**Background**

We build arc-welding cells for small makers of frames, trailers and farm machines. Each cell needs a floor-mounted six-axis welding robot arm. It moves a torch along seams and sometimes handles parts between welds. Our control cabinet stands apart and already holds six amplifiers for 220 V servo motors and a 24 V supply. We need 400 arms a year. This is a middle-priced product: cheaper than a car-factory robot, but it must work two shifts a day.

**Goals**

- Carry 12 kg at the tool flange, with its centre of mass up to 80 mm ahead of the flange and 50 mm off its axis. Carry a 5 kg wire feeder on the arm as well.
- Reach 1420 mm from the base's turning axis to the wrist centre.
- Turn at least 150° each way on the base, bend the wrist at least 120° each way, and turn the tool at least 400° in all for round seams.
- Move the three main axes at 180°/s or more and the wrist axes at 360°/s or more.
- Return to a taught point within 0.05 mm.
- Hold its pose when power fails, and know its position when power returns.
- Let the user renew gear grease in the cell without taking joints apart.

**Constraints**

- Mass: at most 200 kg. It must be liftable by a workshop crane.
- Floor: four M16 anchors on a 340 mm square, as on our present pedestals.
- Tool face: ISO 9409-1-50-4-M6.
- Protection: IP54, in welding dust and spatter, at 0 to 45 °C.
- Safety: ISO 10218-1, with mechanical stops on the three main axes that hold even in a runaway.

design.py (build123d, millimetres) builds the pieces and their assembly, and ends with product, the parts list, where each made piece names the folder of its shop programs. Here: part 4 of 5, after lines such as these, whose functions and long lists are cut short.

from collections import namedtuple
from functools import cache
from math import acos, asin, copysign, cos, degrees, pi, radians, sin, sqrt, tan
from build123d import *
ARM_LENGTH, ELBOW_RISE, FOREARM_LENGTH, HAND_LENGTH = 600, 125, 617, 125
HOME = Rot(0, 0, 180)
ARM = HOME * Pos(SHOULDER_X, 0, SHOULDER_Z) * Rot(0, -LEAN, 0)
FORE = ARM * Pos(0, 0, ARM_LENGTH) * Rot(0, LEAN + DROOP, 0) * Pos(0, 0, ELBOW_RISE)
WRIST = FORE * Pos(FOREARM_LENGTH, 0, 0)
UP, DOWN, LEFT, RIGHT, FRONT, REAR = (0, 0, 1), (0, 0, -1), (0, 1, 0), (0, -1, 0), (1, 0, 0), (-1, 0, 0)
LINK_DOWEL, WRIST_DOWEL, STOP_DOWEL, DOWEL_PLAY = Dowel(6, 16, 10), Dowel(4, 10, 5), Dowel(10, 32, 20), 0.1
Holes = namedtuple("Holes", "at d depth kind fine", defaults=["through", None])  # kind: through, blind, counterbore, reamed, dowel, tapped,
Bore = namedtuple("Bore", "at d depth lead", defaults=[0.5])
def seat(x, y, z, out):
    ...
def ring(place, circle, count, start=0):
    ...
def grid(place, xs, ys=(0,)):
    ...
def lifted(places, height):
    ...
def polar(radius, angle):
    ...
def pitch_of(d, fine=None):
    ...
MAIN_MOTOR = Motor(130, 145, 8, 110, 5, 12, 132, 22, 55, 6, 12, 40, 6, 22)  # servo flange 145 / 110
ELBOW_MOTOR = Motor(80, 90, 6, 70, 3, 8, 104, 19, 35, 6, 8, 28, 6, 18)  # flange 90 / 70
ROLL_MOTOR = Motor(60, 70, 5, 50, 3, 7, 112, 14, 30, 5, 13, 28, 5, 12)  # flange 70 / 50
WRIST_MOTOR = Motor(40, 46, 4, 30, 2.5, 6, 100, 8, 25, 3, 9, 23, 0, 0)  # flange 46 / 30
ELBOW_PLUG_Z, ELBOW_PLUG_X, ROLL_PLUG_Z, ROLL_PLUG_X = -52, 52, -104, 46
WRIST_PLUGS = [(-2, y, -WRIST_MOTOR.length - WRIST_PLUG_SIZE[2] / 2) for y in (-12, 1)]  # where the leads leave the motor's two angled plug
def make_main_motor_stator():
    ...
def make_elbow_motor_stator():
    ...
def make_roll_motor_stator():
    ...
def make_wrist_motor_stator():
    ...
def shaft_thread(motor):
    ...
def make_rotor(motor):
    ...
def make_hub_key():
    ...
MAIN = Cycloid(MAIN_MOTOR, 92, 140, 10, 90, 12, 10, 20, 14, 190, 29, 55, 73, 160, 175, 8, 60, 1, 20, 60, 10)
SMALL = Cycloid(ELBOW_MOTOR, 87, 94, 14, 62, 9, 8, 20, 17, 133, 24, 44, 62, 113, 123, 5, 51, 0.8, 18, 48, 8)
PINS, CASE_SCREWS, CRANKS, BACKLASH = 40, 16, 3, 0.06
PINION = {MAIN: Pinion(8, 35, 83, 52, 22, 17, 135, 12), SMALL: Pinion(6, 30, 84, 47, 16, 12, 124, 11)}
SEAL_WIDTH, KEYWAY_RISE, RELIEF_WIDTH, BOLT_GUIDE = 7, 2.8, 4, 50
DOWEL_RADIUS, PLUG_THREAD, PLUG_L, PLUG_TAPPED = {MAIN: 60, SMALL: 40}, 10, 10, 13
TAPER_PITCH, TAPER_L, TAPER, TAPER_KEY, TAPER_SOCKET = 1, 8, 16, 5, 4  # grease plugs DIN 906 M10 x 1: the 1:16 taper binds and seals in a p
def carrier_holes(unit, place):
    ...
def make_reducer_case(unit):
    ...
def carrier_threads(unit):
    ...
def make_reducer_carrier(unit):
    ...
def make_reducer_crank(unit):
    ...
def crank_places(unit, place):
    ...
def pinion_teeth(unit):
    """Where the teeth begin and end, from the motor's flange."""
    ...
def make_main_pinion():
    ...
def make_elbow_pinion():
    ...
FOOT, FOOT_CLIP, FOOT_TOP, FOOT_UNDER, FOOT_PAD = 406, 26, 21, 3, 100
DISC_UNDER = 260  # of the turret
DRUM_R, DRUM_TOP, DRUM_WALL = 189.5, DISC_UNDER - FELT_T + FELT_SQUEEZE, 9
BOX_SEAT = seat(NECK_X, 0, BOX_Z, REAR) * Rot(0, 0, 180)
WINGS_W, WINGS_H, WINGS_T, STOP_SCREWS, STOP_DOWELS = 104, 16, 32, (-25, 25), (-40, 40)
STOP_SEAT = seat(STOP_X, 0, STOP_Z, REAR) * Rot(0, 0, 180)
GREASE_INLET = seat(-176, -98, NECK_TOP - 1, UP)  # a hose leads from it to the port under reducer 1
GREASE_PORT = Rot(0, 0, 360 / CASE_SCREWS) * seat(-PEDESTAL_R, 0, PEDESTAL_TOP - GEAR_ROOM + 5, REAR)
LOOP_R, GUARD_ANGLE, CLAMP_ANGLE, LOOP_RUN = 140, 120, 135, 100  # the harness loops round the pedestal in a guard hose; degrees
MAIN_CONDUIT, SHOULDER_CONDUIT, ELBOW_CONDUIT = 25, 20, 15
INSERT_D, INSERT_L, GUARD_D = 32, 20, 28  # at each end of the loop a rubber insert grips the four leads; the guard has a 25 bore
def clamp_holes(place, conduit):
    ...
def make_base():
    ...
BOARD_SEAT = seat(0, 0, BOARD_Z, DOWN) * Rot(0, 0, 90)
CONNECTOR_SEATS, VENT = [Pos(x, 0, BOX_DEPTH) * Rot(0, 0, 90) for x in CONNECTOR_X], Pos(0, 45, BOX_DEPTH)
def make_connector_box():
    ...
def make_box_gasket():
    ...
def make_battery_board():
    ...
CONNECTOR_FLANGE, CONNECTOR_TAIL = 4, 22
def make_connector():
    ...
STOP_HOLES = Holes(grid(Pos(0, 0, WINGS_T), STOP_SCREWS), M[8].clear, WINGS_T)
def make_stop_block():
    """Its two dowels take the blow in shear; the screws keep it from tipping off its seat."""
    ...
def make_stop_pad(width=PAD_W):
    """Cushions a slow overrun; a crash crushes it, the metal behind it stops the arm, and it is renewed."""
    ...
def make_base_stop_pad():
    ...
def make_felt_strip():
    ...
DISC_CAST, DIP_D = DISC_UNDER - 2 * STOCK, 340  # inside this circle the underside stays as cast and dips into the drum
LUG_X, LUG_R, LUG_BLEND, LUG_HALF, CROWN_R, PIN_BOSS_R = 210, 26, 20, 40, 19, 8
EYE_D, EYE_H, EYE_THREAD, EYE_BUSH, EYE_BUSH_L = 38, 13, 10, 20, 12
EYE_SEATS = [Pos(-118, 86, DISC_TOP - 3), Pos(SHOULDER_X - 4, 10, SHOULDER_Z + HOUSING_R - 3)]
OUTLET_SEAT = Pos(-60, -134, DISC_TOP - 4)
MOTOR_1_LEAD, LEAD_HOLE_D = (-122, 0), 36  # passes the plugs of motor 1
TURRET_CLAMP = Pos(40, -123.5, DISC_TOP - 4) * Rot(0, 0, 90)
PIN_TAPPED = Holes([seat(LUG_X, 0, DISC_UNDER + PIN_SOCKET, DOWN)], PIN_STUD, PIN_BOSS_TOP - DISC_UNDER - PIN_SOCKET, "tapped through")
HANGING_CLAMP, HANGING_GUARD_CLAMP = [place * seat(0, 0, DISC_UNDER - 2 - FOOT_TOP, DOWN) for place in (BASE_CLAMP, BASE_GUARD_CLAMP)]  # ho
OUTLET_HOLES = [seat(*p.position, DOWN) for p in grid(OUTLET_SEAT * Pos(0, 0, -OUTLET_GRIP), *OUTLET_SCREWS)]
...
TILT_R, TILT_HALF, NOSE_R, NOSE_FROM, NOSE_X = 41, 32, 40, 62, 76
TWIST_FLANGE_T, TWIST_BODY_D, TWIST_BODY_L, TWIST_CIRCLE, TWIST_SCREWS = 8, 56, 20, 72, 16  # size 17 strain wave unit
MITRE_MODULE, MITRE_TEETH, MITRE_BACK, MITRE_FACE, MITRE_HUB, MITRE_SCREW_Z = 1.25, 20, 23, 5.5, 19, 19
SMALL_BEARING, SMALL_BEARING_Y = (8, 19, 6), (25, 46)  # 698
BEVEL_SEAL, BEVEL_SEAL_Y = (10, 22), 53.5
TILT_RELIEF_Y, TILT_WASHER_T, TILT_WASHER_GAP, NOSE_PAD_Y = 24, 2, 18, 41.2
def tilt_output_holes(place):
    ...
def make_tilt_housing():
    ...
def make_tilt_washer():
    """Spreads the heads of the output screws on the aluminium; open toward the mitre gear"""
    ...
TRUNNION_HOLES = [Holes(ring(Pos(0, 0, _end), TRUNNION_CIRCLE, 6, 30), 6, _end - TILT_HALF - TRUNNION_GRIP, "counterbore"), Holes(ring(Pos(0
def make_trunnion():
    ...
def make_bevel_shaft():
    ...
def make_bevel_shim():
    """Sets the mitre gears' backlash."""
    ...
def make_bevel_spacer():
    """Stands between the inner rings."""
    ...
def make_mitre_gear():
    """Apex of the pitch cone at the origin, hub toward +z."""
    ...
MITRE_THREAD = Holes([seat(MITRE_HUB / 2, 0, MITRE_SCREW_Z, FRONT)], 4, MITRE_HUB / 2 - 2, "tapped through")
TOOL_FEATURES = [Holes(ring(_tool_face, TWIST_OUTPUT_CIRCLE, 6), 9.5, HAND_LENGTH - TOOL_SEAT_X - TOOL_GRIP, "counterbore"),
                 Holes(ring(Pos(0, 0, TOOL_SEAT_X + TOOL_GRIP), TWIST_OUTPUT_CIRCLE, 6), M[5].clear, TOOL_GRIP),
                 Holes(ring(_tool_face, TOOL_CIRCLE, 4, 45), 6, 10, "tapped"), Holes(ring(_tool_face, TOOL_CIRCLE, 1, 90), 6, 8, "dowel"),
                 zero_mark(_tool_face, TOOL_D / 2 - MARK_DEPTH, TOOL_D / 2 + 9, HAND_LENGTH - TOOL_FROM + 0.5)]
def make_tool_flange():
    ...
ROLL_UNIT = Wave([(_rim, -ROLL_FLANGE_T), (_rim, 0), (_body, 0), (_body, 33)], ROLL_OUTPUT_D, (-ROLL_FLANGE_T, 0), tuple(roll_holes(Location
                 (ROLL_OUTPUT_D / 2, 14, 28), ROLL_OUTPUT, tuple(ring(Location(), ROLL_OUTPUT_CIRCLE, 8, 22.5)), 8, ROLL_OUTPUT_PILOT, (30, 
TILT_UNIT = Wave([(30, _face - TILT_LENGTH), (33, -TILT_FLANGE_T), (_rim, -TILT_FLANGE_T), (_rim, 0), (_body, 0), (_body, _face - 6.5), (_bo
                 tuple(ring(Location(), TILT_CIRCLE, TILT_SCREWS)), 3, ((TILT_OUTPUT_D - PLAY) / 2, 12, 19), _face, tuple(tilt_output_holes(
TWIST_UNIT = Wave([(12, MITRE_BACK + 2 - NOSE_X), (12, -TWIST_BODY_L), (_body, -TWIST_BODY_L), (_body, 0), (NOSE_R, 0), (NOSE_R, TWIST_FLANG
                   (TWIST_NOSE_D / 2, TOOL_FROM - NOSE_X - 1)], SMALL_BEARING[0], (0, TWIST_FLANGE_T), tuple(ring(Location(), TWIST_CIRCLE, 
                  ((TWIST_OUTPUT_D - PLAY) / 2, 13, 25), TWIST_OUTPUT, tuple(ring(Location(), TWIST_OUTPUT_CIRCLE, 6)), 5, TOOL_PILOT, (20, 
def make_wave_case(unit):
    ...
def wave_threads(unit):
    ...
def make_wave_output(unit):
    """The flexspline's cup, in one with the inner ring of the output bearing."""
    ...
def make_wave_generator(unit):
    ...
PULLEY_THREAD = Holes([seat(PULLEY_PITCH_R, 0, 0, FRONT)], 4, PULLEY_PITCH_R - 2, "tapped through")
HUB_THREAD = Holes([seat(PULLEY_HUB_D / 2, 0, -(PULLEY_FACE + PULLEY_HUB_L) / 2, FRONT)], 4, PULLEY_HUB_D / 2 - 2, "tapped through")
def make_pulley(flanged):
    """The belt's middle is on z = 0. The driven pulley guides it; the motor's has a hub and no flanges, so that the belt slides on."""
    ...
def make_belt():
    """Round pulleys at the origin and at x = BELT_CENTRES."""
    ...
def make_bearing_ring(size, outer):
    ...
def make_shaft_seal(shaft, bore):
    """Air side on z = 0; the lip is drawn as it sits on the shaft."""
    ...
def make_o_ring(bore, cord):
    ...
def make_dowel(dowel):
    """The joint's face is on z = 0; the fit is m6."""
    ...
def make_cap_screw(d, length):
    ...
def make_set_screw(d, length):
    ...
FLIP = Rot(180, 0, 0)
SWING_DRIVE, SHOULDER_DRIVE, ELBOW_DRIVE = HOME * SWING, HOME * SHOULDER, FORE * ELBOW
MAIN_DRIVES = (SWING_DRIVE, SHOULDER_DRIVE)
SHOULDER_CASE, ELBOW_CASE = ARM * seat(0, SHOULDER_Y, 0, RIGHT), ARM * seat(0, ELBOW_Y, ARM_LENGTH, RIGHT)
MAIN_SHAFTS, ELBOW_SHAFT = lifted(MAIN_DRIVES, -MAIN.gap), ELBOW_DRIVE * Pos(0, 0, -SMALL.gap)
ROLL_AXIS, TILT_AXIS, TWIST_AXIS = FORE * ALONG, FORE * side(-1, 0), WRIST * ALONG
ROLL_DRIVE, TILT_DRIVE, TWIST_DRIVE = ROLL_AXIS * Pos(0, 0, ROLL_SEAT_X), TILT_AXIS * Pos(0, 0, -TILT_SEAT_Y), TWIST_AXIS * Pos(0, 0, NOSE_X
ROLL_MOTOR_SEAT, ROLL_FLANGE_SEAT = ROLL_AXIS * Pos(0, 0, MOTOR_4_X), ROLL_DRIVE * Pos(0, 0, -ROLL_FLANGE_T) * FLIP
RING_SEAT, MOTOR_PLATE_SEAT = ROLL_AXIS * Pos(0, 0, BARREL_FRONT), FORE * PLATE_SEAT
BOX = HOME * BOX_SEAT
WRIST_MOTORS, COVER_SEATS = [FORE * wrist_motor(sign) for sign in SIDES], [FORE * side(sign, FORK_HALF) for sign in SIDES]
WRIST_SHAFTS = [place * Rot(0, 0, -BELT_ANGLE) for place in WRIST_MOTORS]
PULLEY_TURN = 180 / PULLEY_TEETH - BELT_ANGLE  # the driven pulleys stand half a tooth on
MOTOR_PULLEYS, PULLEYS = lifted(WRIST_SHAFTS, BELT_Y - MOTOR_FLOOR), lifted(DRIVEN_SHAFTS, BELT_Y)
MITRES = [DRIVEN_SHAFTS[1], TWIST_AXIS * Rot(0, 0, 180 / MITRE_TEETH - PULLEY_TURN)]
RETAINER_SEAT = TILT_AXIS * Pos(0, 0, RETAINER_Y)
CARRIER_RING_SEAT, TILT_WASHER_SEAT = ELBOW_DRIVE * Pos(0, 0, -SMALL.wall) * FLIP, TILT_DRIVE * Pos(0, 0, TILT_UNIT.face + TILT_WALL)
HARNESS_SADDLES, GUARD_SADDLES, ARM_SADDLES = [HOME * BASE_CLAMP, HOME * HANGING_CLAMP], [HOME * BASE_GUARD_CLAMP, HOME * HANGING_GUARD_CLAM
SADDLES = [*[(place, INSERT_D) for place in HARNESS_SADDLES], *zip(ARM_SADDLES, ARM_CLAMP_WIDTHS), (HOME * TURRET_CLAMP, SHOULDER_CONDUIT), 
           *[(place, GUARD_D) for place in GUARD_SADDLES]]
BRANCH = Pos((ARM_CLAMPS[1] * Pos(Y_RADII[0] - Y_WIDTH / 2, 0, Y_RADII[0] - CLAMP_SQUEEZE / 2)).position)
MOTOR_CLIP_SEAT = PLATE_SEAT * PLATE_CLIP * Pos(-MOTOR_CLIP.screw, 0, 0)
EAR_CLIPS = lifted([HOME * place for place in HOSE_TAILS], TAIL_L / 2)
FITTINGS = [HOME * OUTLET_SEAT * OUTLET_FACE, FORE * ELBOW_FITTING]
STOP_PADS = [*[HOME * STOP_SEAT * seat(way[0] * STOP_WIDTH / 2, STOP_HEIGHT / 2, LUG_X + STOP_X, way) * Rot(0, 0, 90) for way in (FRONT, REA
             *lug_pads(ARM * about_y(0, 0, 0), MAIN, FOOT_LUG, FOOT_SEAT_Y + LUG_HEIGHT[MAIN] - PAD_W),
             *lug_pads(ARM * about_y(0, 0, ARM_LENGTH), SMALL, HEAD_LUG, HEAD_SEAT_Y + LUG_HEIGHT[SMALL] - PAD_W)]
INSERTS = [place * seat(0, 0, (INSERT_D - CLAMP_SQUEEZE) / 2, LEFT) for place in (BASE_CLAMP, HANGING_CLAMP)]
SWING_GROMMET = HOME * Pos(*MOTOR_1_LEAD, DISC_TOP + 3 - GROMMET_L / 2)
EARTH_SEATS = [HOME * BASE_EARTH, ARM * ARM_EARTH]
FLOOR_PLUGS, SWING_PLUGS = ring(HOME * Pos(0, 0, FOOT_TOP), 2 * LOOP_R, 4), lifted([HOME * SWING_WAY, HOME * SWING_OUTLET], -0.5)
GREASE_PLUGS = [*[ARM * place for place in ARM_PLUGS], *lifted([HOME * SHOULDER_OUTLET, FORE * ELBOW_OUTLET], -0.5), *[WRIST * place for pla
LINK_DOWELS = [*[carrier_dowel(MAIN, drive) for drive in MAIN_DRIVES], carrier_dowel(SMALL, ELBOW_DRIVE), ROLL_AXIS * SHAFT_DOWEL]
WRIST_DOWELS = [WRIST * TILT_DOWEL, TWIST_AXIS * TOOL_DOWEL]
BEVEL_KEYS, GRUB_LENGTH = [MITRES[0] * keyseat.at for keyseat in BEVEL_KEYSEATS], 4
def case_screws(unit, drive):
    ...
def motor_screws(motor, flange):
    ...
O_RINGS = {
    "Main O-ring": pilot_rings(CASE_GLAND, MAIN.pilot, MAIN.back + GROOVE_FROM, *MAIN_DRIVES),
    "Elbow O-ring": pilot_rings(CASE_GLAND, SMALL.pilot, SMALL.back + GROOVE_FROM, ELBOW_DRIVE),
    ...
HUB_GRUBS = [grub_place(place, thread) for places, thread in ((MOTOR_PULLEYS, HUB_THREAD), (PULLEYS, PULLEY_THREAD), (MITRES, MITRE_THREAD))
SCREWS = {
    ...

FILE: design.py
    "Earth screw": (5, 10, lifted(EARTH_SEATS, EARTH_LUG_T)),
    "Stop block screw": (8, 45, [HOME * STOP_SEAT * place for place in STOP_HOLES.at]),
    "Saddle screw": (5, 10, [hole for place, conduit in SADDLES for hole in clamp_holes(place * Pos(0, 0, CLAMP_T), conduit)]),
    "Coil clip screw": (5, 8, lifted([ROLL_AXIS * COIL_SCREW], CLIP_GRIP)),
    "Motor clip screw": (5, 10, lifted([MOTOR_PLATE_SEAT * PLATE_CLIP], CLIP_GRIP)),
    "Swing case screw": (8, 40, case_screws(MAIN, SWING_DRIVE)),
    "Shoulder case screw": (8, 40, case_screws(MAIN, SHOULDER_CASE)),
    "Main carrier screw": (10, 35, [place for drive in MAIN_DRIVES for place in carrier_holes(MAIN, drive * Pos(0, 0, -MAIN.wall) * FLIP)]),
    "Main motor screw": (8, 25, [place for flange in MAIN_SHAFTS for place in motor_screws(MAIN_MOTOR, flange)]),
    "Pinion bolt": (6, 130, [*lifted(MAIN_SHAFTS, pinion_teeth(MAIN)[1]), *lifted([ELBOW_SHAFT], pinion_teeth(SMALL)[1])]),
    "Eye screw": (EYE_THREAD, 16, [HOME * place for place in lifted(EYE_SEATS, EYE_H)]),
    "Outlet screw": (4, 12, [HOME * place for place in OUTLET_HOLES]),
    "Bracket screw": (4, 8, [HOME * OUTLET_SEAT * place for place in OUTLET_BACK.at]),
    "Elbow case screw": (5, 30, case_screws(SMALL, ELBOW_CASE)),
    "Elbow carrier screw": (8, 35, carrier_holes(SMALL, CARRIER_RING_SEAT * Pos(0, 0, CARRIER_RING_T))),
    "Elbow plate screw": (5, 20, [MOTOR_PLATE_SEAT * place for place in PLATE_HOLES[0].at]),
    "Elbow motor screw": (6, 16, motor_screws(ELBOW_MOTOR, ELBOW_SHAFT)),
    "Roll case screw": (5, 40, [ROLL_FLANGE_SEAT * place for place in ROLL_PLATE_HOLES[0].at]),
    "Roll motor screw": (5, 16, motor_screws(ROLL_MOTOR, ROLL_MOTOR_SEAT)),
    "Generator screw": (ROLL_MOTOR.end_screw, 12, [ROLL_DRIVE * Pos(0, 0, ROLL_UNIT.cam[2])]),
    "Roll shaft screw": (8, 16, [ROLL_AXIS * place * Pos(0, 0, -SHAFT_WALL) * FLIP for place in SHAFT_REAR_HOLES.at]),
    "Ring screw": (3, 10, [RING_SEAT * place for place in RING_HOLES[1].at]),
    "Forearm screw": (6, 20, [ROLL_AXIS * place for place in lifted(SHAFT_FRONT_HOLES.at, FLANGE_T)]),
    "Tilt case screw": (3, 16, ring(TILT_DRIVE * Pos(0, 0, -TILT_FLANGE_T) * FLIP, TILT_CIRCLE, TILT_SCREWS)),
    "Tilt output screw": (5, 16, tilt_output_holes(TILT_WASHER_SEAT * Pos(0, 0, TILT_WASHER_T))),
    "Trunnion screw": (3, 16, [TILT_AXIS * place for place in TRUNNION_HOLES[1].at]),
    "Retainer screw": (3, 8, ring(RETAINER_SEAT * Pos(0, 0, RETAINER_T), RETAINER_CIRCLE, 6)),
    "Twist case screw": (3, 16, [TWIST_DRIVE * place for place in lifted(TWIST_UNIT.holes, TWIST_FLANGE_T)]),
    "Tool flange screw": (5, 16, [TWIST_AXIS * place for place in TOOL_FEATURES[1].at]),
    "Wrist motor screw": (4, 10, [hole for place in WRIST_MOTORS for hole in motor_screws(WRIST_MOTOR, place)]),
    "Wrist plate screw": (4, 10, [hole for place in lifted(WRIST_MOTORS, MOTOR_PLATE_T) for hole in grid(place, *MOTOR_PLATE_SLOTS)]),
    "Cover screw": (3, 10, [hole for place in lifted(COVER_SEATS, COVER_GRIP) for hole in grid(place, *COVER_SCREWS)]),
}


def screws(name):
    d, length, places = SCREWS[name]
    return [place * make_cap_screw(d, length) for place in places]


def at_each(places, piece):
    return [place * piece for place in places]


def o_rings(name):
    bore, cord, places = O_RINGS[name]
    return at_each(places, make_o_ring(bore, cord))


if __name__ == "__main__":
    assembly = Compound(children=[
        HOME * make_base(),  # Base-1
        BOX * make_box_gasket(),  # Box gasket-1
        BOX * make_connector_box(),  # Connector box-1
        BOX * CONNECTOR_SEATS[0] * make_connector(),  # Power connector-1
        BOX * CONNECTOR_SEATS[1] * make_connector(),  # Signal connector-1
        BOX * BOARD_SEAT * make_battery_board(),  # Battery board-1
        HOME * STOP_SEAT * make_stop_block(),  # Stop block-1
        *at_each(STOP_PADS[:2], make_base_stop_pad()),  # Base stop pad
        *at_each(STOP_PADS[2:], make_stop_pad()),  # Arm stop pad
        *at_each(grid(HOME * STOP_SEAT, STOP_DOWELS), make_dowel(STOP_DOWEL)),  # Stop dowel
        BOX * VENT * make_vent_plug(),  # Vent plug-1
        HOME * GREASE_INLET * make_grease_nipple(),  # Grease nipple-1
        HOME * GREASE_PORT * make_hose_tail(),  # Hose tail-1
        HOME * make_grease_hose(),  # Grease hose-1
        *at_each(EAR_CLIPS, make_ear_clip()),  # Hose clip
        *at_each(FLOOR_PLUGS, make_set_screw(PLUG_THREAD, PLUG_L)),  # Floor plug
        *at_each(SWING_PLUGS, make_grease_plug()),  # Swing grease plug
        HOME * Pos(0, 0, DRUM_TOP) * make_felt_strip(),  # Felt strip-1
        *at_each(EARTH_SEATS, make_earth_lug()),  # Earth lug
        *at_each([HOME * place for place in INSERTS], make_grommet(INSERT_D, *HARNESS_LEADS, length=INSERT_L)),  # Harness insert
        SWING_GROMMET * make_grommet(LEAD_HOLE_D + 1, *SWING_LEADS),  # Swing lead grommet-1
        FITTINGS[1] * Pos(0, 0, GROMMET_L / 2 - FITTING_SHANK) * make_grommet(OVERSIZE * FITTING_BORE, INLET_LEAD),  # Inlet grommet-1
        ROLL_AXIS * Pos(0, 0, SHAFT_GROMMET_X) * make_wrist_grommet(),  # Wrist lead grommet-1
        ROLL_AXIS * BOOT * make_breakout_boot(),  # Breakout boot-1
        HOME * make_turret(),  # Turret-1
        HOME * Pos(LUG_X, 0, DISC_UNDER) * make_stop_pin(),  # Stop pin-1
        *at_each([HOME * place for place in EYE_SEATS], make_eye_seat()),  # Eye seat
        HOME * OUTLET_SEAT * make_cable_outlet(),  # Cable outlet-1
        FITTINGS[0] * make_twin_fitting(),  # Twin fitting-1
        FITTINGS[1] * make_conduit_fitting(),  # Conduit fitting-1
        ARM * BRANCH * make_conduit_branch(),  # Conduit branch-1
        *at_each(HARNESS_SADDLES, make_saddle_clamp(INSERT_D)),  # Harness saddle
        *at_each(GUARD_SADDLES, make_saddle_clamp(GUARD_D)),  # Guard saddle
        ARM_SADDLES[0] * make_saddle_clamp(MAIN_CONDUIT),  # Main saddle-1
        ARM_SADDLES[1] * make_twin_saddle(),  # Twin saddle-1
        HOME * TURRET_CLAMP * make_turret_saddle(),  # Turret saddle-1
        FORE * ELBOW_CLAMP * make_saddle_clamp(ELBOW_CONDUIT),  # Elbow saddle-1
        *at_each([SWING_DRIVE, SHOULDER_CASE], make_reducer_case(MAIN)),  # Main reducer case
        *at_each(MAIN_DRIVES, make_reducer_carrier(MAIN)),  # Main reducer carrier
        *at_each([place for drive in MAIN_DRIVES for place in crank_places(MAIN, drive)], make_reducer_crank(MAIN)),  # Main reducer crank
        *at_each(lifted(MAIN_DRIVES, -MAIN.wall), make_shaft_seal(PINION[MAIN].hub, PINION[MAIN].seal_d)),  # Main pinion seal
        *at_each([place * Rot(0, 0, 180) for place in MAIN_SHAFTS], make_main_motor_stator()),  # Main motor stator
        *at_each(MAIN_SHAFTS, make_rotor(MAIN_MOTOR)),  # Main motor rotor
        *at_each(MAIN_SHAFTS, make_main_pinion()),  # Main pinion
        *at_each(LINK_DOWELS, make_dowel(LINK_DOWEL)),  # Link dowel
        ARM * make_upper_arm(),  # Upper arm-1
        *at_each(GREASE_PLUGS, make_grease_plug()),  # Grease plug
        ELBOW_CASE * make_reducer_case(SMALL),  # Elbow reducer case-1
        ELBOW_DRIVE * make_reducer_carrier(SMALL),  # Elbow reducer carrier-1
        *at_each(crank_places(SMALL, ELBOW_DRIVE), make_reducer_crank(SMALL)),  # Elbow reducer crank
        FORE * make_elbow_housing(),  # Elbow housing-1
        ELBOW_DRIVE * Pos(0, 0, -SMALL.wall) * make_shaft_seal(PINION[SMALL].hub, PINION[SMALL].seal_d),  # Elbow pinion seal-1
        CARRIER_RING_SEAT * make_carrier_ring(),  # Carrier ring-1
        MOTOR_PLATE_SEAT * make_elbow_motor_plate(),  # Elbow motor plate-1
        ELBOW_SHAFT * Rot(0, 0, -90) * make_elbow_motor_stator(),  # Elbow motor stator-1
        ELBOW_SHAFT * make_rotor(ELBOW_MOTOR),  # Elbow motor rotor-1
        ELBOW_SHAFT * make_elbow_pinion(),  # Elbow pinion-1
        ROLL_DRIVE * make_wave_case(ROLL_UNIT),  # Roll reducer case-1
        ROLL_DRIVE * make_wave_output(ROLL_UNIT),  # Roll reducer flexspline-1
        ROLL_DRIVE * make_wave_generator(ROLL_UNIT),  # Roll wave generator-1
        ROLL_FLANGE_SEAT * make_roll_motor_flange(),  # Roll motor flange-1
        ROLL_FLANGE_SEAT * Pos(0, 0, ROLL_SEAL_FLOOR) * FLIP * make_shaft_seal(*ROLL_INPUT_SEAL),  # Roll input seal-1
        ROLL_MOTOR_SEAT * make_roll_motor_stator(),  # Roll motor stator-1
        ROLL_MOTOR_SEAT * make_rotor(ROLL_MOTOR),  # Roll motor rotor-1
        ROLL_AXIS * make_roll_shaft(),  # Roll shaft-1
        ROLL_AXIS * make_window_liner(),  # Window liner-1
        ROLL_AXIS * COIL_CLAMP * make_clip_band(COIL_CLIP),  # Coil clip-1
        ROLL_AXIS * COIL_CLAMP * make_clip_liner(COIL_CLIP),  # Coil clip liner-1
        FORE * MOTOR_CLIP_SEAT * make_clip_band(MOTOR_CLIP),  # Motor clip-1
        FORE * MOTOR_CLIP_SEAT * make_clip_liner(MOTOR_CLIP),  # Motor clip liner-1
        ROLL_AXIS * Pos(0, 0, ROLL_BEARING_X) * make_bearing_ring(ROLL_BEARING, False),  # Roll bearing inner ring-1
        ROLL_AXIS * Pos(0, 0, ROLL_BEARING_X) * make_bearing_ring(ROLL_BEARING, True),  # Roll bearing outer ring-1
        RING_SEAT * FLIP * make_shaft_seal(*ROLL_SEAL),  # Roll seal-1
        RING_SEAT * make_front_ring(),  # Front ring-1
        FORE * make_forearm(),  # Forearm-1
        *at_each(WRIST_MOTORS, make_wrist_motor_stator()),  # Wrist motor stator
        *at_each(WRIST_SHAFTS, make_rotor(WRIST_MOTOR)),  # Wrist motor rotor
        *at_each(WRIST_MOTORS, make_wrist_motor_plate()),  # Wrist motor plate
        *at_each(MOTOR_PULLEYS, make_pulley(False)),  # Motor pulley
        *at_each(PULLEYS, make_pulley(True)),  # Pulley
        *at_each(MOTOR_PULLEYS, make_belt()),  # Belt
        *at_each(HUB_GRUBS, make_set_screw(HUB_THREAD.d, GRUB_LENGTH)),  # Hub set screw
        *at_each(COVER_SEATS, make_cover_gasket()),  # Cover gasket
        *at_each(COVER_SEATS, make_wrist_cover()),  # Wrist cover
        TILT_DRIVE * make_wave_case(TILT_UNIT),  # Tilt reducer case-1
        TILT_DRIVE * make_wave_output(TILT_UNIT),  # Tilt reducer flexspline-1
        TILT_DRIVE * Rot(0, 0, -PULLEY_TURN) * make_wave_generator(TILT_UNIT),  # Tilt wave generator-1
        WRIST * make_tilt_housing(),  # Tilt housing-1
        TILT_WASHER_SEAT * make_tilt_washer(),  # Tilt washer-1
        *at_each(WRIST_DOWELS, make_dowel(WRIST_DOWEL)),  # Wrist dowel
        TILT_AXIS * Pos(0, 0, FORK_SEAL_Y) * make_shaft_seal(*FORK_SEAL),  # Fork seal-1
        TILT_AXIS * make_trunnion(),  # Trunnion-1
        TILT_AXIS * Pos(0, 0, FORK_BEARING_Y) * make_bearing_ring(FORK_BEARING, False),  # Fork bearing inner ring-1
        TILT_AXIS * Pos(0, 0, FORK_BEARING_Y) * make_bearing_ring(FORK_BEARING, True),  # Fork bearing outer ring-1
        RETAINER_SEAT * make_bearing_retainer(),  # Bearing retainer-1
        MITRES[0] * make_bevel_shaft(),  # Bevel shaft-1
        *at_each(BEVEL_KEYS, make_hub_key()),  # Bevel shaft key
        *at_each([TILT_AXIS * Pos(0, 0, y) for y in SMALL_BEARING_Y], make_bearing_ring(SMALL_BEARING, False)),  # Bevel bearing inner ring
        *at_each([TILT_AXIS * Pos(0, 0, y) for y in SMALL_BEARING_Y], make_bearing_ring(SMALL_BEARING, True)),  # Bevel bearing outer ring
        TILT_AXIS * Pos(0, 0, MITRE_BACK) * make_bevel_shim(),  # Bevel shim-1
        TILT_AXIS * Pos(0, 0, SMALL_BEARING_Y[0] + SMALL_BEARING[2]) * make_bevel_spacer(),  # Bevel spacer-1
        TILT_AXIS * Pos(0, 0, BEVEL_SEAL_Y + SEAL_WIDTH) * FLIP * make_shaft_seal(*BEVEL_SEAL),  # Bevel seal-1
        *at_each(MITRES, make_mitre_gear()),  # Mitre gear
        TWIST_DRIVE * make_wave_case(TWIST_UNIT),  # Twist reducer case-1
        TWIST_DRIVE * make_wave_output(TWIST_UNIT),  # Twist reducer flexspline-1
        MITRES[1] * Pos(0, 0, NOSE_X) * make_wave_generator(TWIST_UNIT),  # Twist wave generator-1
        TWIST_AXIS * make_tool_flange(),  # Tool flange-1
        *o_rings("Main O-ring"),  # Main O-ring
        *o_rings("Elbow O-ring"),  # Elbow O-ring
        *o_rings("Main carrier O-ring"),  # Main carrier O-ring
        *o_rings("Elbow carrier O-ring"),  # Elbow carrier O-ring
        *o_rings("Roll O-ring"),  # Roll O-ring
        *o_rings("Tilt O-ring"),  # Tilt O-ring

        *o_rings("Tilt output O-ring"),  # Tilt output O-ring
        *o_rings("Twist O-ring"),  # Twist O-ring
        *screws("Box screw"),  # Box screw
        *screws("Connector screw"),  # Connector screw
        *screws("Board screw"),  # Board screw
        *screws("Earth screw"),  # Earth screw
        *screws("Stop block screw"),  # Stop block screw
        *screws("Saddle screw"),  # Saddle screw
        *screws("Coil clip screw"),  # Coil clip screw
        *screws("Motor clip screw"),  # Motor clip screw
        *screws("Swing case screw"),  # Swing case screw
        *screws("Shoulder case screw"),  # Shoulder case screw
        *screws("Main carrier screw"),  # Main carrier screw
        *screws("Main motor screw"),  # Main motor screw
        *screws("Pinion bolt"),  # Pinion bolt
        *screws("Eye screw"),  # Eye screw
        *screws("Outlet screw"),  # Outlet screw
        *screws("Bracket screw"),  # Bracket screw
        *screws("Elbow case screw"),  # Elbow case screw
        *screws("Elbow carrier screw"),  # Elbow carrier screw
        *screws("Elbow plate screw"),  # Elbow plate screw
        *screws("Elbow motor screw"),  # Elbow motor screw
        *screws("Roll case screw"),  # Roll case screw
        *screws("Roll motor screw"),  # Roll motor screw
        *screws("Generator screw"),  # Generator screw
        *screws("Roll shaft screw"),  # Roll shaft screw
        *screws("Ring screw"),  # Ring screw
        *screws("Forearm screw"),  # Forearm screw
        *screws("Tilt case screw"),  # Tilt case screw
        *screws("Tilt output screw"),  # Tilt output screw
        *screws("Trunnion screw"),  # Trunnion screw
        *screws("Retainer screw"),  # Retainer screw
        *screws("Twist case screw"),  # Twist case screw
        *screws("Tool flange screw"),  # Tool flange screw
        *screws("Wrist motor screw"),  # Wrist motor screw
        *screws("Wrist plate screw"),  # Wrist plate screw
        *screws("Cover screw"),  # Cover screw
    ])

    YELLOW, YELLOW_RUBBER, CHARCOAL, BLACK = "#ffb914 paint", "#ffb914 plastic", "#2b2b2d paint", "#232325 paint"
    PAINTED_SCREWS = ("Shoulder case screw", "Eye screw", "Elbow case screw", "Forearm screw", "Twist case screw", "Saddle screw", "Bracket screw", "Ring screw", "Cover screw")
    MAIN_REDUCER, ELBOW_REDUCER = "cycloidal reducer 80N, 120:1, 784 N m", "cycloidal reducer 25N, 106.7:1, 245 N m"
    ROLL_REDUCER, TILT_REDUCER, TWIST_REDUCER = "strain wave reducer size 25, 50:1, Oldham hub", "strain wave reducer size 20, 80:1, input shaft", "strain wave reducer size 17, 50:1, input shaft"
    MOTORS = {MAIN_MOTOR: "AC servo motor 130 frame 220 V 2 kW 6.4 N m, up to 4700 rpm, 24 V brake of 6.4 N m, absolute encoder", ELBOW_MOTOR: "AC servo motor 80 frame 220 V 750 W 2.39 N m, up to 4700 rpm, 24 V brake of 2.39 N m, absolute encoder",
              ROLL_MOTOR: "AC servo motor 60 frame 220 V 400 W 1.27 N m, up to 6000 rpm, 24 V brake of 1.27 N m, absolute encoder", WRIST_MOTOR: "AC servo motor 40 frame 220 V 150 W 0.48 N m, up to 6000 rpm, 24 V brake of 0.48 N m, absolute encoder"}
    LINKS = {"base": HOME, "turret": HOME, "upper arm": ARM, "elbow": FORE, "forearm": FORE}

    def xyz(vector):
        return [round(value, 4) for value in vector]

    def axis(place):
        return xyz(Plane(place).z_dir)

    def copies(name, *numbers):
        return [f"{name}-{n}" for n in numbers or range(1, len(SCREWS[name][2]) + 1)]

    def half(name, which):
        """The first or second half of a set of screws that two like joints share."""
        count = len(SCREWS[name][2]) // 2
        return copies(name)[(which - 1) * count:which * count]

    def made(folder, material, finish, **more):
        return {"folder": folder, "material": material, "finish": finish, **more}

    def bought(name, material, finish, grams, **more):
        return {"bought": name, "material": material, "finish": finish, "grams": grams, **more}

    def threads(holes, male=False):
        return [{"male": male, "d": holes.d, "pitch": pitch_of(holes.d), "from": xyz(place.position), "to": xyz((place * Pos(0, 0, -holes.depth)).position)} for place in holes.at]

    def seats(*features, bored=0.04, milled=0.06):
        """Among some features, the bores that centre another piece (from the boring head or, over 100, milled round at a finishing pass) and the reamed holes that clock it."""
        return [*[{"at": xyz((f.at * Pos(0, 0, -3)).position), "d": f.d, "size": "H7", "position": bored if f.d <= 100 else milled, "ra": 1.6} for f in features if isinstance(f, Bore) and f.lead],
                *[{"at": xyz((f.at[0] * Pos(0, 0, -3)).position), "d": f.d, "position": 0.05} for f in features if isinstance(f, Holes) and f.kind == "dowel"]]

    def spigot(z, d, size="h7"):
        """A turned register, outside or inside."""
        return [{"at": [0, 0, z], "d": d, "size": size, "position": 0.03, "ra": 1.6}]

    def ground(d, size, *starts):
        """Bearing seats: with the grip that is drawn, the band on a shaft is k5 or m5."""
        return [{"at": [0, 0, z + 3], "d": d, "size": size, "ra": 0.8} for z in starts]

    def hinge(name, on, moves, place, travel=None):
        return {"name": name, "type": "hinge", "on": on, "moves": moves, "at": xyz(place.position), "axis": axis(place), **({"range": travel} if travel else {})}

    def put(names, place, travel):
        return {"put": [names] if isinstance(names, str) else names, "from": axis(place), "travel": travel}

    def screw_in(name, names=None, sunk=0):
        names = names or copies(name)
        return put(names, SCREWS[name][2][copies(name).index(names[0])], SCREWS[name][1] + sunk + 5)

    def group(name, first, steps, place, travel):
        return [{"group": name, "steps": [{"put": first}, *steps]}, put("@" + name, place, travel)]

    def cable(d, *stations):
        """Stations are (body, point on its link, direction or none)."""
        points = [(LINKS[body] * Pos(point)).position for body, point, *_ in stations]
        ways = [axis(LINKS[body] * Location(Plane((0, 0, 0), z_dir=way[0]))) if way else xyz(((points[k + 1] - points[k]).normalized() + (points[k] - points[k - 1]).normalized()).normalized())
                for k, (body, _, *way) in enumerate(stations)]
        return {"d": d, "finish": "black rubber", "through": [[station[0], xyz(point), way] for station, point, way in zip(stations, points, ways)]}

    # joint, size, place of the carrier's face, the link that carries it, number of the copy, and the sense in which the cranks turn
    CYCLOIDS = [("swing", "Main", MAIN, SWING_DRIVE, "turret", 1, 1), ("shoulder", "Main", MAIN, SHOULDER_DRIVE, "turret", 2, -1), ("elbow", "Elbow", SMALL, ELBOW_DRIVE, "elbow", 1, 1)]
    crank_bodies, crank_joints, crank_couples, reducer_steps, motor_steps = {}, [], [], {}, {}
    for number, (joint, size, unit, drive, link, n, sense) in enumerate(CYCLOIDS, 1):
        cranks, case, pinion = copies(f"{size} reducer crank", *range(CRANKS * (n - 1) + 1, CRANKS * n + 1)), f"{size} reducer case-{n}", f"{size} pinion-{n}"
        for k, (crank, place) in enumerate(zip(cranks, crank_places(unit, drive)), 1):
            crank_bodies[f"{joint} crank {k}"] = [crank]
            crank_joints.append(hinge(f"{joint} crank {k}", link, f"{joint} crank {k}", place))
            crank_couples.append({"follows": f"{joint} crank {k}", "drive": joint, "ratio": sense * PINS, "between": [crank, case], "unit": True})
        crank_bodies[f"{joint} rotor"] = [f"{size} motor rotor-{n}", pinion, f"Pinion bolt-{number}"]
        crank_joints.append(hinge(f"{joint} rotor", link, f"{joint} rotor", drive))
        crank_couples.append({"follows": f"{joint} rotor", "drive": f"{joint} crank 1", "ratio": -unit.wheel / unit.pinion, "between": [pinion, cranks[0]]})
        reducer_steps[joint] = [*group(f"{joint} reducer", [case, f"{size} reducer carrier-{n}", *cranks], [put(f"{size} O-ring-{n}", drive, 30)], drive * FLIP, 90), screw_in(f"{joint.capitalize()} case screw")]
        motor_steps[joint] = group(f"{joint} motor", [f"{size} motor stator-{n}", f"{size} motor rotor-{n}"],
                                   [put(pinion, drive, 60), screw_in("Pinion bolt", copies("Pinion bolt", number))], drive * FLIP, 260)

    def hub_steps(name, n, place):
        return [put(name, place, 25), put(f"Hub set screw-{n}", HUB_GRUBS[n - 1], 12)]

    def key_step(n):
        return put(f"Bevel shaft key-{n}", BEVEL_KEYS[n - 1], 5)

    def clip_steps(name, place):
        return [put([f"{name} clip-1", f"{name} clip liner-1"], place, 15), screw_in(f"{name} clip screw")]

    def saddle_steps(name, n):
        return [put(name, SADDLES[n - 1][0], 40), screw_in("Saddle screw", copies("Saddle screw", 2 * n - 1, 2 * n))]

    def earth_steps(n):
        return [put(f"Earth lug-{n}", EARTH_SEATS[n - 1], 10), screw_in("Earth screw", copies("Earth screw", n))]

    def loop_steps(n):
        return [put(f"Harness insert-{n}", HARNESS_SADDLES[n - 1], 30), *saddle_steps(f"Harness saddle-{n}", n), *saddle_steps(f"Guard saddle-{n}", n + 6)]

    def each_in(name, places, travel, first=1):
        return [put(f"{name}-{n}", place, travel) for n, place in enumerate(places, first)]

    def fork_arm_steps(n):
        place = WRIST_MOTORS[n - 1]
        return [*group(f"wrist motor {n}", [f"Wrist motor stator-{n}", f"Wrist motor rotor-{n}"],
                       [put(f"Wrist motor plate-{n}", place, 30), screw_in("Wrist motor screw", half("Wrist motor screw", n)), *hub_steps(f"Motor pulley-{n}", n, place)], place, 140),
                screw_in("Wrist plate screw", half("Wrist plate screw", n)),
                {"put": [f"Belt-{n}"], "in_place": "threaded"}]

    def cover_steps(n):
        return [put(f"Cover gasket-{n}", COVER_SEATS[n - 1], 15), put(f"Wrist cover-{n}", COVER_SEATS[n - 1], 15), screw_in("Cover screw", half("Cover screw", n))]

    def bearing(name, n=1):
        return [f"{name} bearing inner ring-{n}", f"{name} bearing outer ring-{n}"]

    def wave_unit(name):
        return [f"{name} reducer case-1", f"{name} reducer flexspline-1", f"{name} wave generator-1"]

    def at_connector(connector, x, y):
        return (BOX_SEAT * CONNECTOR_SEATS[connector] * Pos(x, y, -CONNECTOR_TAIL)).position

    def rolling_loop(out=0, rise=0):
        """From saddle to saddle. The lower run lies in the base and the upper run hangs on the turret; each takes half of the swing, and has 15 degrees left at its end."""
        r, middle, runs = LOOP_R + out, (GUARD_D - CLAMP_SQUEEZE) / 2 + rise, [GUARD_ANGLE - LOOP_RUN * k / 4 for k in range(5)]
        floor, top = FOOT_TOP + middle, DISC_CAST - middle
        bow, reach = (top - floor) / 2, (top - floor) / 2 + LOOP_STRETCH
        bend = []
        for body, turned in (("base", 30), ("base", 60), ("base", 90), ("turret", 120), ("turret", 150)):
            cosine, sine = polar(1, turned)
            angle = runs[-1] - degrees(reach * sine / LOOP_R)
            bend.append((body, (*polar(r, angle), floor + bow * (1 - cosine)), (*polar(reach * cosine * r / LOOP_R, angle - 90), bow * sine)))
        return [*[round_pedestal("base", r, angle, floor, -1) for angle in runs], *bend, *[round_pedestal("turret", r, angle, top, 1) for angle in runs[:0:-1]],
                round_pedestal("turret", r, GUARD_ANGLE, HANGING_GUARD_CLAMP.position.Z - middle, 1)]

    def guard_mouth(body, saddle, way):
        return along(body, saddle * seat(0, GUARD_OVER * way, (GUARD_D - CLAMP_SQUEEZE) / 2, RIGHT))

    def harness(lead, tail, bight, *end):
        """From a connector through a bight, which lets the box be taken off, then from insert to insert round the pedestal, closed up in the guard."""
        d, x, y = HARNESS_LEADS[lead]
        lower, upper = [[along(body, insert * Pos(x, y, way * INSERT_L / 2), -1) for way in (1, -1)] for body, insert in zip(("base", "turret"), INSERTS)]
        return cable(d, ("base", tail, FRONT), *on("base", *bight), *lower, *rolling_loop(0.85 * x, -0.85 * y), *upper, *end)

    def round_pedestal(body, r, angle, z, way):
        return body, (*polar(r, angle), z), (*polar(way, angle + 90), 0)

    def to_outlet(out, *points):
        return [*on("turret", *points), along("turret", outlet * Pos(-out, 0, 0))]

    def to_motor_1(lead, *points):
        _, x, y = SWING_LEADS[lead]
        x, y = MOTOR_1_LEAD[0] + x, MOTOR_1_LEAD[1] + y
        return [*on("turret", *points), ("turret", (x, y, DISC_CAST + 6), UP), ("turret", (x, y, 320), UP)]

    def along(body, place, way=1):
        return body, place.position, Plane(place).z_dir * way

    def through_clip(body, place, clip, way):
        return [along(body, place * clip_lead(clip) * Pos(0, 0, way * z), way) for z in (-CLIP_W / 2, CLIP_W / 2)]

    def coil(eighth):
        """From the inlet over the top and rearward, so that no turn crosses another or its feed: two and a half turns, which close to R 41 and open to R 69 at the ends of the roll, in a room from 38 to 70.

        The shaft is offered with them wound tight on it; they open in the barrel.
        """
        angle, (inlet_x, _, _) = 180 - 45 * eighth, (ELBOW_FITTING * Pos(*INLET_LEAD[1:])).position
        pitch = (COIL_END_X - inlet_x) / COIL_TURNS
        return ("elbow" if eighth < 4 * COIL_TURNS else "forearm", (inlet_x + pitch * eighth / 8, *polar(COIL_R, angle)), (pitch / (2 * pi * COIL_R), *polar(1, angle - 90)))

    def to_wrist_motor(sign, plug):
        """A tail from the boot, under the opposite cover, to the motor's power (0) or encoder (1) plug."""
        d, across, up = BOOT_TAILS[plug + 1 + sign]
        bend = [(x, sign * y, sign * z) for x, y, z in TAIL_BENDS[plug]]
        return cable(d, along("forearm", ALONG * BOOT * Pos(across, up, BOOT_L)), along("forearm", ALONG * BOOT * Pos(across, up, BOOT_L + FINGER_L)), ("forearm", bend[0], FRONT), *on("forearm", *bend[1:]),
                     ("forearm", (wrist_motor(sign) * Pos(WRIST_PLUGS[plug])).position, FRONT))

    def through_saddle(body, place, conduit, way=1, rise=0):
        return [along(body, place * seat(0, way * y, (conduit - CLAMP_SQUEEZE) / 2 + rise, LEFT), way) for y in (-CLAMP_W / 2, CLAMP_W / 2)]

    def on(body, *points):
        return [(body, point) for point in points]

    COIL_R, COIL_TURNS, LOOP_STRETCH, GUARD_OVER = 52, 2.5, 10, 9
    TAIL_BENDS = [[(400, -17, -7), (442, -26, -8), (457, -46, -6), (467, -55, -7)], [(400, -17, -16), (441, -23, -14), (456, -52, -17), (464, -57, -19)]]  # through the notch
    outlet, legs = OUTLET_SEAT * OUTLET_FACE, [[BRANCH * mouth * Pos(0, 0, z) for z in (-Y_SOCKET, 0)] for _, mouth in Y_LEGS]
    sockets, branch_foot = [outlet * Pos(x, 0, FITTING_LENGTH - SOCKET_DEPTH) for _, x in TWIN_SOCKETS], BRANCH * Pos(0, 0, Y_FOOT + SOCKET_DEPTH)
    motor_3_plug = Vector(0, MOTOR_3_Y - ELBOW_PLUG_Z, -ELBOW_RISE - ELBOW_PLUG_X + 4)
    plug_thread, fitting_thread = threads(Holes([Location()], PLUG_THREAD, PLUG_L), male=True), threads(Holes([Location()], FITTING_THREAD, FITTING_SHANK), male=True)
    taper_thread = [{"male": True, "d": PLUG_THREAD, "pitch": TAPER_PITCH, "taper": f"1:{TAPER}", "from": [0, 0, 0], "to": [0, 0, -TAPER_L]}]
    product = {
        "name": "AIR12-1420 six-axis welding robot arm",
        "yearly": 400,
        "pieces": {
            "Base": made("base", "cast iron", CHARCOAL),
            "Connector box": made("connector_box", "aluminium A356", CHARCOAL),
            "Box gasket": made("box_gasket", "foam", "black rubber"),
            "Battery board": made("battery_board", "FR4", "green plastic"),
            "Stop block": made("stop_block", "steel C45", CHARCOAL),
            "Base stop pad": made("base_stop_pad", "rubber NBR", "black rubber"),
            "Arm stop pad": made("stop_pad", "rubber NBR", YELLOW_RUBBER),
            "Turret": made("turret", "ductile iron", YELLOW, threads=threads(Holes(EYE_SEATS, EYE_BUSH, 14)) + threads(PIN_TAPPED)),
            "Stop pin": made("stop_pin", "alloy steel 42CrMo4", "blackened steel", threads=threads(PIN_THREAD, male=True)),
            "Eye seat": made("eye_seat", "steel C45", YELLOW, threads=threads(EYE_THREADS[0]) + threads(EYE_THREADS[1], male=True)),
            "Cable outlet": made("cable_outlet", "aluminium A356", YELLOW),
            "Turret saddle": made("turret_saddle", "mild steel S235", BLACK),
            "Twin saddle": made("twin_saddle", "mild steel S235", YELLOW),
            "Main pinion": made("main_pinion", "case-hardening steel 16MnCr5", "steel"),
            "Elbow pinion": made("elbow_pinion", "case-hardening steel 16MnCr5", "steel"),
            "Upper arm": made("upper_arm", "ductile iron", YELLOW),
            "Elbow housing": made("elbow_housing", "aluminium A356", YELLOW),
            "Elbow motor plate": made("elbow_motor_plate", "steel C45", "blackened steel"),
            "Carrier ring": made("carrier_ring", "steel C45", "blackened steel"),
            "Roll motor flange": made("roll_motor_flange", "aluminium 6061-T6", "aluminium"),
            "Roll shaft": made("roll_shaft", "steel C45", "steel"),
            "Front ring": made("front_ring", "aluminium 6061-T6", YELLOW),
            "Forearm": made("forearm", "aluminium A356", YELLOW),
            "Wrist motor plate": made("wrist_motor_plate", "mild steel S235", "zinc steel"),
            "Cover gasket": made("cover_gasket", "foam", "black rubber"),
            "Wrist cover": made("wrist_cover", "aluminium A356", YELLOW),
            "Tilt housing": made("tilt_housing", "aluminium A356", YELLOW),
            "Tilt washer": made("tilt_washer", "steel C45", "blackened steel"),
            "Trunnion": made("trunnion", "steel C45", "steel"),
            "Bearing retainer": made("bearing_retainer", "mild steel S235", "zinc steel"),
            "Bevel shaft": made("bevel_shaft", "steel C45", "steel"),
            "Bevel shim": made("bevel_shim", "steel C45", "steel"),
            "Bevel spacer": made("bevel_spacer", "steel C45", "steel"),
            "Tool flange": made("tool_flange", "steel C45", "blackened steel"),
            "Main motor stator": bought(MOTORS[MAIN_MOTOR], "steel", BLACK, 6300),
            "Main motor rotor": bought(MOTORS[MAIN_MOTOR], "steel", "steel", 2200, threads=threads(shaft_thread(MAIN_MOTOR))),
            "Elbow motor stator": bought(MOTORS[ELBOW_MOTOR], "steel", BLACK, 2300),
            "Elbow motor rotor": bought(MOTORS[ELBOW_MOTOR], "steel", "steel", 700, threads=threads(shaft_thread(ELBOW_MOTOR))),
            "Roll motor stator": bought(MOTORS[ROLL_MOTOR], "steel", BLACK, 1250),
            "Roll motor rotor": bought(MOTORS[ROLL_MOTOR], "steel", "steel", 400, threads=threads(shaft_thread(ROLL_MOTOR))),
            "Wrist motor stator": bought(MOTORS[WRIST_MOTOR], "steel", BLACK, 560),
            "Wrist motor rotor": bought(MOTORS[WRIST_MOTOR], "steel", "steel", 160),
            "Main reducer case": bought(MAIN_REDUCER, "steel", YELLOW, 3700),
            "Main reducer carrier": bought(MAIN_REDUCER, "steel", "steel", 4700, threads=threads(carrier_threads(MAIN))),
            "Main reducer crank": bought(MAIN_REDUCER, "steel", "steel", 300),
            "Elbow reducer case": bought(ELBOW_REDUCER, "steel", YELLOW, 1600),
            "Elbow reducer carrier": bought(ELBOW_REDUCER, "steel", "steel", 1840, threads=threads(carrier_threads(SMALL))),
            "Elbow reducer crank": bought(ELBOW_REDUCER, "steel", "steel", 120),
            "Roll reducer case": bought(ROLL_REDUCER, "steel", "steel", 900),
            "Roll reducer flexspline": bought(ROLL_REDUCER, "steel", "steel", 420, threads=threads(wave_threads(ROLL_UNIT))),
            "Roll wave generator": bought(ROLL_REDUCER, "steel", "steel", 180),
            "Tilt reducer case": bought(TILT_REDUCER, "steel", "steel", 850),
            "Tilt reducer flexspline": bought(TILT_REDUCER, "steel", "steel", 380, threads=threads(wave_threads(TILT_UNIT))),
            "Tilt wave generator": bought(TILT_REDUCER, "steel", "steel", 170),
            "Twist reducer case": bought(TWIST_REDUCER, "steel", YELLOW, 400),
            "Twist reducer flexspline": bought(TWIST_REDUCER, "steel", "steel", 200, threads=threads(wave_threads(TWIST_UNIT))),
            "Twist wave generator": bought(TWIST_REDUCER, "steel", "steel", 80),
            "Roll bearing inner ring": bought("ball bearing 6916-2RS 80 x 110 x 16", "steel", "steel", 160),
            "Roll bearing outer ring": bought("ball bearing 6916-2RS 80 x 110 x 16", "steel", "steel", 220),
            "Fork bearing inner ring": bought("ball bearing 6812-2RS 60 x 78 x 10", "steel", "steel", 45),
            "Fork bearing outer ring": bought("ball bearing 6812-2RS 60 x 78 x 10", "steel", "steel", 60),
            "Bevel bearing inner ring": bought("ball bearing 698-2Z C3 8 x 19 x 6", "steel", "steel", 3),
            "Bevel bearing outer ring": bought("ball bearing 698-2Z C3 8 x 19 x 6", "steel", "steel", 4),
            "Motor pulley": bought("timing pulley HTD 3M, 24 teeth, for a 9 belt, bore 8 with a 3 keyway, hub, no flanges", "aluminium", "aluminium", 13, threads=threads(HUB_THREAD)),
            "Pulley": bought("timing pulley HTD 3M, 24 teeth, for a 9 belt, bore 8 with a 3 keyway, two flanges, no hub", "aluminium", "aluminium", 11, threads=threads(PULLEY_THREAD)),
            "Belt": bought("timing belt HTD 345-3M-9", "rubber CR", "black rubber", 8),
            "Mitre gear": bought("hardened mitre bevel gear module 1.25, 20 teeth, bore 8 with a 3 keyway", "steel", "steel", 28, threads=threads(MITRE_THREAD)),
            "Bevel shaft key": bought("parallel key DIN6885 A 3 x 3 x 10, steel C45", "steel C45", "steel", 0.66),
            "Main pinion seal": bought("radial shaft seal 35 x 52 x 7", "rubber FKM", "black rubber", 14),
            "Elbow pinion seal": bought("radial shaft seal 30 x 47 x 7", "rubber FKM", "black rubber", 12),
            "Roll seal": bought("radial shaft seal 105 x 120 x 7", "rubber NBR", "black rubber", 35),
            "Roll input seal": bought("radial shaft seal 30 x 52 x 7", "rubber FKM", "black rubber", 16),
            "Fork seal": bought("radial shaft seal 62 x 75 x 7", "rubber NBR", "black rubber", 16),
            "Bevel seal": bought("radial shaft seal 10 x 22 x 7", "rubber FKM", "black rubber", 4),
            **{name: bought(f"hardened dowel pin {dowel.d} x {dowel.length}, ISO 8734", "steel", "steel", grams)
               for name, dowel, grams in (("Link dowel", LINK_DOWEL, 3.5), ("Wrist dowel", WRIST_DOWEL, 1), ("Stop dowel", STOP_DOWEL, 20))},
            **{name: {"bought": f"ORING {bore:g}x{cord}"} for name, (bore, cord, _) in O_RINGS.items()},
            "Felt strip": bought("self-adhesive soft felt sealing strip 6 x 3", "felt", "dark grey fabric", 5),
            "Harness insert": bought("split four-hole rubber clamp insert 32 x 20, cables of 13, 10, 8 and 5", "rubber EPDM", "black rubber", 12),
            "Swing lead grommet": bought("split two-hole rubber grommet for a 36 hole, cables of 8 and 5", "rubber EPDM", "black rubber", 16),
            "Inlet grommet": bought("split sealing insert for an M32 fitting and a 10 cable", "rubber EPDM", "black rubber", 8),
            "Wrist lead grommet": bought("split membrane grommet for a 56 hole and a 13 body", "rubber EPDM", "black rubber", 18),
            "Window liner": bought("rubber edge trim 2 thick, butted to a ring", "rubber EPDM", "black rubber", 2),
            "Breakout boot": bought("heat-shrink cable breakout boot, four fingers", "TPE", "black rubber", 4),
            "Earth lug": bought("crimp ring terminal M5, bare, 1.5-2.5 mm2", "copper", "tin", 0.8),
            "Power connector": bought("heavy duty connector size 16B, two levers, power inlet, 40 poles and earth, 500 V 16 A", "aluminium", "aluminium", 300),
            "Signal connector": bought("heavy duty connector size 16B, two levers, keyed, 40 poles and shield, 250 V 10 A", "aluminium", "aluminium", 290),
            "Conduit fitting": bought("conduit fitting M32 x 1.5 for a 25 conduit", "PA6", "black plastic", 30, threads=fitting_thread),
            "Twin fitting": bought("twin conduit fitting M32 x 1.5 for conduits of 25 and 20", "PA6", "black plastic", 35, threads=fitting_thread),
            "Conduit branch": bought("conduit Y-piece 25 / 25 / 15", "rubber EPDM", "black rubber", 33),
            "Harness saddle": bought("saddle clamp for a 32 conduit", "steel", "zinc steel", 18),
            "Guard saddle": bought("saddle clamp for a 28 conduit", "steel", "zinc steel", 16),
            **{f"{name} {part}": bought(f"P-clip {clip.bore} mm, band 12 wide, rubber-lined steel, M5", material, finish, grams)
               for name, clip in (("Coil", COIL_CLIP), ("Motor", MOTOR_CLIP)) for part, material, finish, grams in (("clip", "steel", "zinc steel", 5), ("clip liner", "rubber EPDM", "black rubber", 1))},
            "Main saddle": bought("saddle clamp for a 25 conduit", "steel", YELLOW, 15),
            "Elbow saddle": bought("saddle clamp for a 15 conduit", "steel", YELLOW, 10),
            **{name: bought("taper screw plug DIN906 M10x1, steel, hexagon socket 5, with sealant coat", "steel", finish, 4, threads=taper_thread)
               for name, finish in (("Grease plug", YELLOW), ("Swing grease plug", "blackened steel"))},
            "Floor plug": bought("headless screw plug M10 with sealant coat", "steel", "blackened steel", 5, threads=plug_thread),
            "Vent plug": bought("breather plug M10", "steel", "blackened steel", 10, threads=plug_thread),
            "Grease nipple": bought("button head grease nipple M10 with check ball and a barbed 6 hose tail", "steel", "blackened steel", 14, threads=threads(Holes([Location()], PLUG_THREAD, NIPPLE_SHANK), male=True)),
            "Hose tail": bought("barbed hose tail M10 for a 6 hose", "steel", "zinc steel", 11, threads=plug_thread),
            "Grease hose": bought("braided oil and grease hose 6 x 9, 10 bar, cut to length", "rubber NBR", "black rubber", 7),
            "Hose clip": bought("single ear hose clip 7.8 to 9.5, 6 wide", "stainless steel 304", "steel", 1),
            "Hub set screw": {"bought": f"ISO4026 M{HUB_THREAD.d}x{GRUB_LENGTH}"},
            **{name: {"bought": f"ISO4762 M{d}x{length}", "finish": YELLOW if name in PAINTED_SCREWS else "blackened steel"} for name, (d, length, _) in SCREWS.items()},
        },
        "bodies": {
            "base": ["Base-1"],
            "turret": ["Turret-1", "Stop pin-1", "Cable outlet-1", "Twin fitting-1", "Harness saddle-2", "Guard saddle-2", "Turret saddle-1", "Harness insert-2", "Swing lead grommet-1", "Grease plug-5",
                       *copies("Saddle screw", 3, 4, 9, 10, 15, 16),
                       *[name for piece in ("Eye seat", "Main reducer carrier", "Main carrier O-ring", "Main pinion seal", "Main motor stator", "Swing grease plug", "Link dowel") for name in copies(piece, 1, 2)],
                       *[name for piece in ("Main carrier screw", "Main motor screw", "Eye screw", "Outlet screw", "Bracket screw") for name in copies(piece)]],
            "upper arm": ["Upper arm-1", "Main reducer case-2", "Main O-ring-2", "Elbow reducer case-1", "Elbow O-ring-1", *copies("Grease plug", 1, 2, 3, 4), *copies("Arm stop pad", 1, 2, 3, 4),
                          "Earth lug-2", "Earth screw-2", "Conduit branch-1", "Main saddle-1", "Twin saddle-1", *copies("Saddle screw", 5, 6, 7, 8), *copies("Shoulder case screw"), *copies("Elbow case screw")],
            "elbow": ["Elbow housing-1", "Elbow reducer carrier-1", "Elbow pinion seal-1", "Carrier ring-1", "Link dowel-3", "Grease plug-6", "Elbow motor plate-1", "Elbow motor stator-1",
                      "Roll reducer case-1", "Roll motor flange-1", "Roll input seal-1", "Roll motor stator-1", "Roll bearing outer ring-1", "Roll seal-1", "Front ring-1", "Conduit fitting-1", "Elbow saddle-1",
                      "Elbow carrier O-ring-1", "Roll O-ring-1", "Inlet grommet-1", "Motor clip-1", "Motor clip liner-1", "Motor clip screw-1", *copies("Saddle screw", 11, 12),
                      *[name for piece in ("Elbow carrier screw", "Elbow plate screw", "Elbow motor screw", "Roll case screw", "Roll motor screw", "Ring screw") for name in copies(piece)]],
            "forearm": ["Forearm-1", "Roll shaft-1", "Link dowel-4", "Window liner-1", "Coil clip-1", "Coil clip liner-1", "Roll reducer flexspline-1", "Roll bearing inner ring-1", "Tilt reducer case-1", "Tilt O-ring-1",
                        "Wrist lead grommet-1", "Breakout boot-1", "Fork seal-1", "Fork bearing outer ring-1", "Bearing retainer-1",
                        *[name for piece in ("Wrist motor stator", "Wrist motor plate", "Belt", "Cover gasket", "Wrist cover") for name in copies(piece, 1, 2)],
                        *[name for piece in ("Coil clip screw", "Roll shaft screw", "Forearm screw", "Tilt case screw", "Retainer screw", "Wrist motor screw", "Wrist plate screw", "Cover screw") for name in copies(piece)]],
            "wrist": ["Tilt housing-1", "Tilt reducer flexspline-1", "Tilt washer-1", "Wrist dowel-1", "Grease plug-7", "Grease plug-8", "Trunnion-1", "Bevel seal-1", "Fork bearing inner ring-1", "Twist reducer case-1",
                      "Tilt output O-ring-1", "Twist O-ring-1", *copies("Bevel bearing outer ring", 1, 2), *copies("Tilt output screw"), *copies("Trunnion screw"), *copies("Twist case screw")],
            "hand": ["Tool flange-1", "Twist reducer flexspline-1", "Wrist dowel-2", *copies("Tool flange screw")],
            **crank_bodies,
            "roll rotor": ["Roll motor rotor-1", "Roll wave generator-1", "Generator screw-1"],
            "tilt input": ["Tilt wave generator-1", "Pulley-1", "Hub set screw-3"],
            "tilt rotor": ["Wrist motor rotor-1", "Motor pulley-1", "Hub set screw-1"],
            "twist input": ["Twist wave generator-1", "Mitre gear-2", "Hub set screw-6"],
            "bevel shaft": ["Bevel shaft-1", "Bevel shim-1", "Bevel spacer-1", "Mitre gear-1", "Pulley-2", *copies("Bevel shaft key", 1, 2), *copies("Hub set screw", 4, 5), *copies("Bevel bearing inner ring", 1, 2)],
            "twist rotor": ["Wrist motor rotor-2", "Motor pulley-2", "Hub set screw-2"],
        },
        "joins": [
            *[[pad, "Stop block-1", "glue"] for pad in copies("Base stop pad", 1, 2)], *[[pad, "Upper arm-1", "glue"] for pad in copies("Arm stop pad", 1, 2, 3, 4)],
            *[[seal, "Turret-1", "press"] for seal in copies("Main pinion seal", 1, 2)], ["Elbow pinion seal-1", "Elbow housing-1", "press"], ["Roll seal-1", "Elbow housing-1", "press"],
            ["Roll input seal-1", "Roll motor flange-1", "press"], ["Fork seal-1", "Forearm-1", "press"], ["Bevel seal-1", "Trunnion-1", "press"],
            ["Roll bearing inner ring-1", "Roll shaft-1", "press"], ["Fork bearing inner ring-1", "Trunnion-1", "press"], *[[inner, "Bevel shaft-1", "press"] for inner in copies("Bevel bearing inner ring", 1, 2)],
            ["Roll bearing outer ring-1", "Elbow housing-1", "glue"], *[[outer, "Trunnion-1", "glue"] for outer in copies("Bevel bearing outer ring", 1, 2)],  # slip fits with a retaining compound of medium strength
            ["Felt strip-1", "Base-1", "glue"], ["Window liner-1", "Roll shaft-1", "glue"], ["Swing lead grommet-1", "Turret-1", "press"],
            ["Inlet grommet-1", "Conduit fitting-1", "press"], ["Wrist lead grommet-1", "Roll shaft-1", "press"], ["Breakout boot-1", "Wrist lead grommet-1", "press"],
            *[[f"Harness insert-{n}", f"Harness saddle-{n}", "clamp"] for n in (1, 2)],
            *[["Grease hose-1", tail, "press"] for tail in ("Grease nipple-1", "Hose tail-1")], *[[clip, "Grease hose-1", "clamp"] for clip in copies("Hose clip", 1, 2)],
            *[[f"Link dowel-{n}", piece, "press"] for n, piece in enumerate(("Turret-1", "Turret-1", "Elbow housing-1", "Roll shaft-1"), 1)],
            *[[dowel, "Base-1", "press"] for dowel in copies("Stop dowel", 1, 2)], ["Wrist dowel-1", "Tilt housing-1", "press"], ["Wrist dowel-2", "Tool flange-1", "press"],
        ],
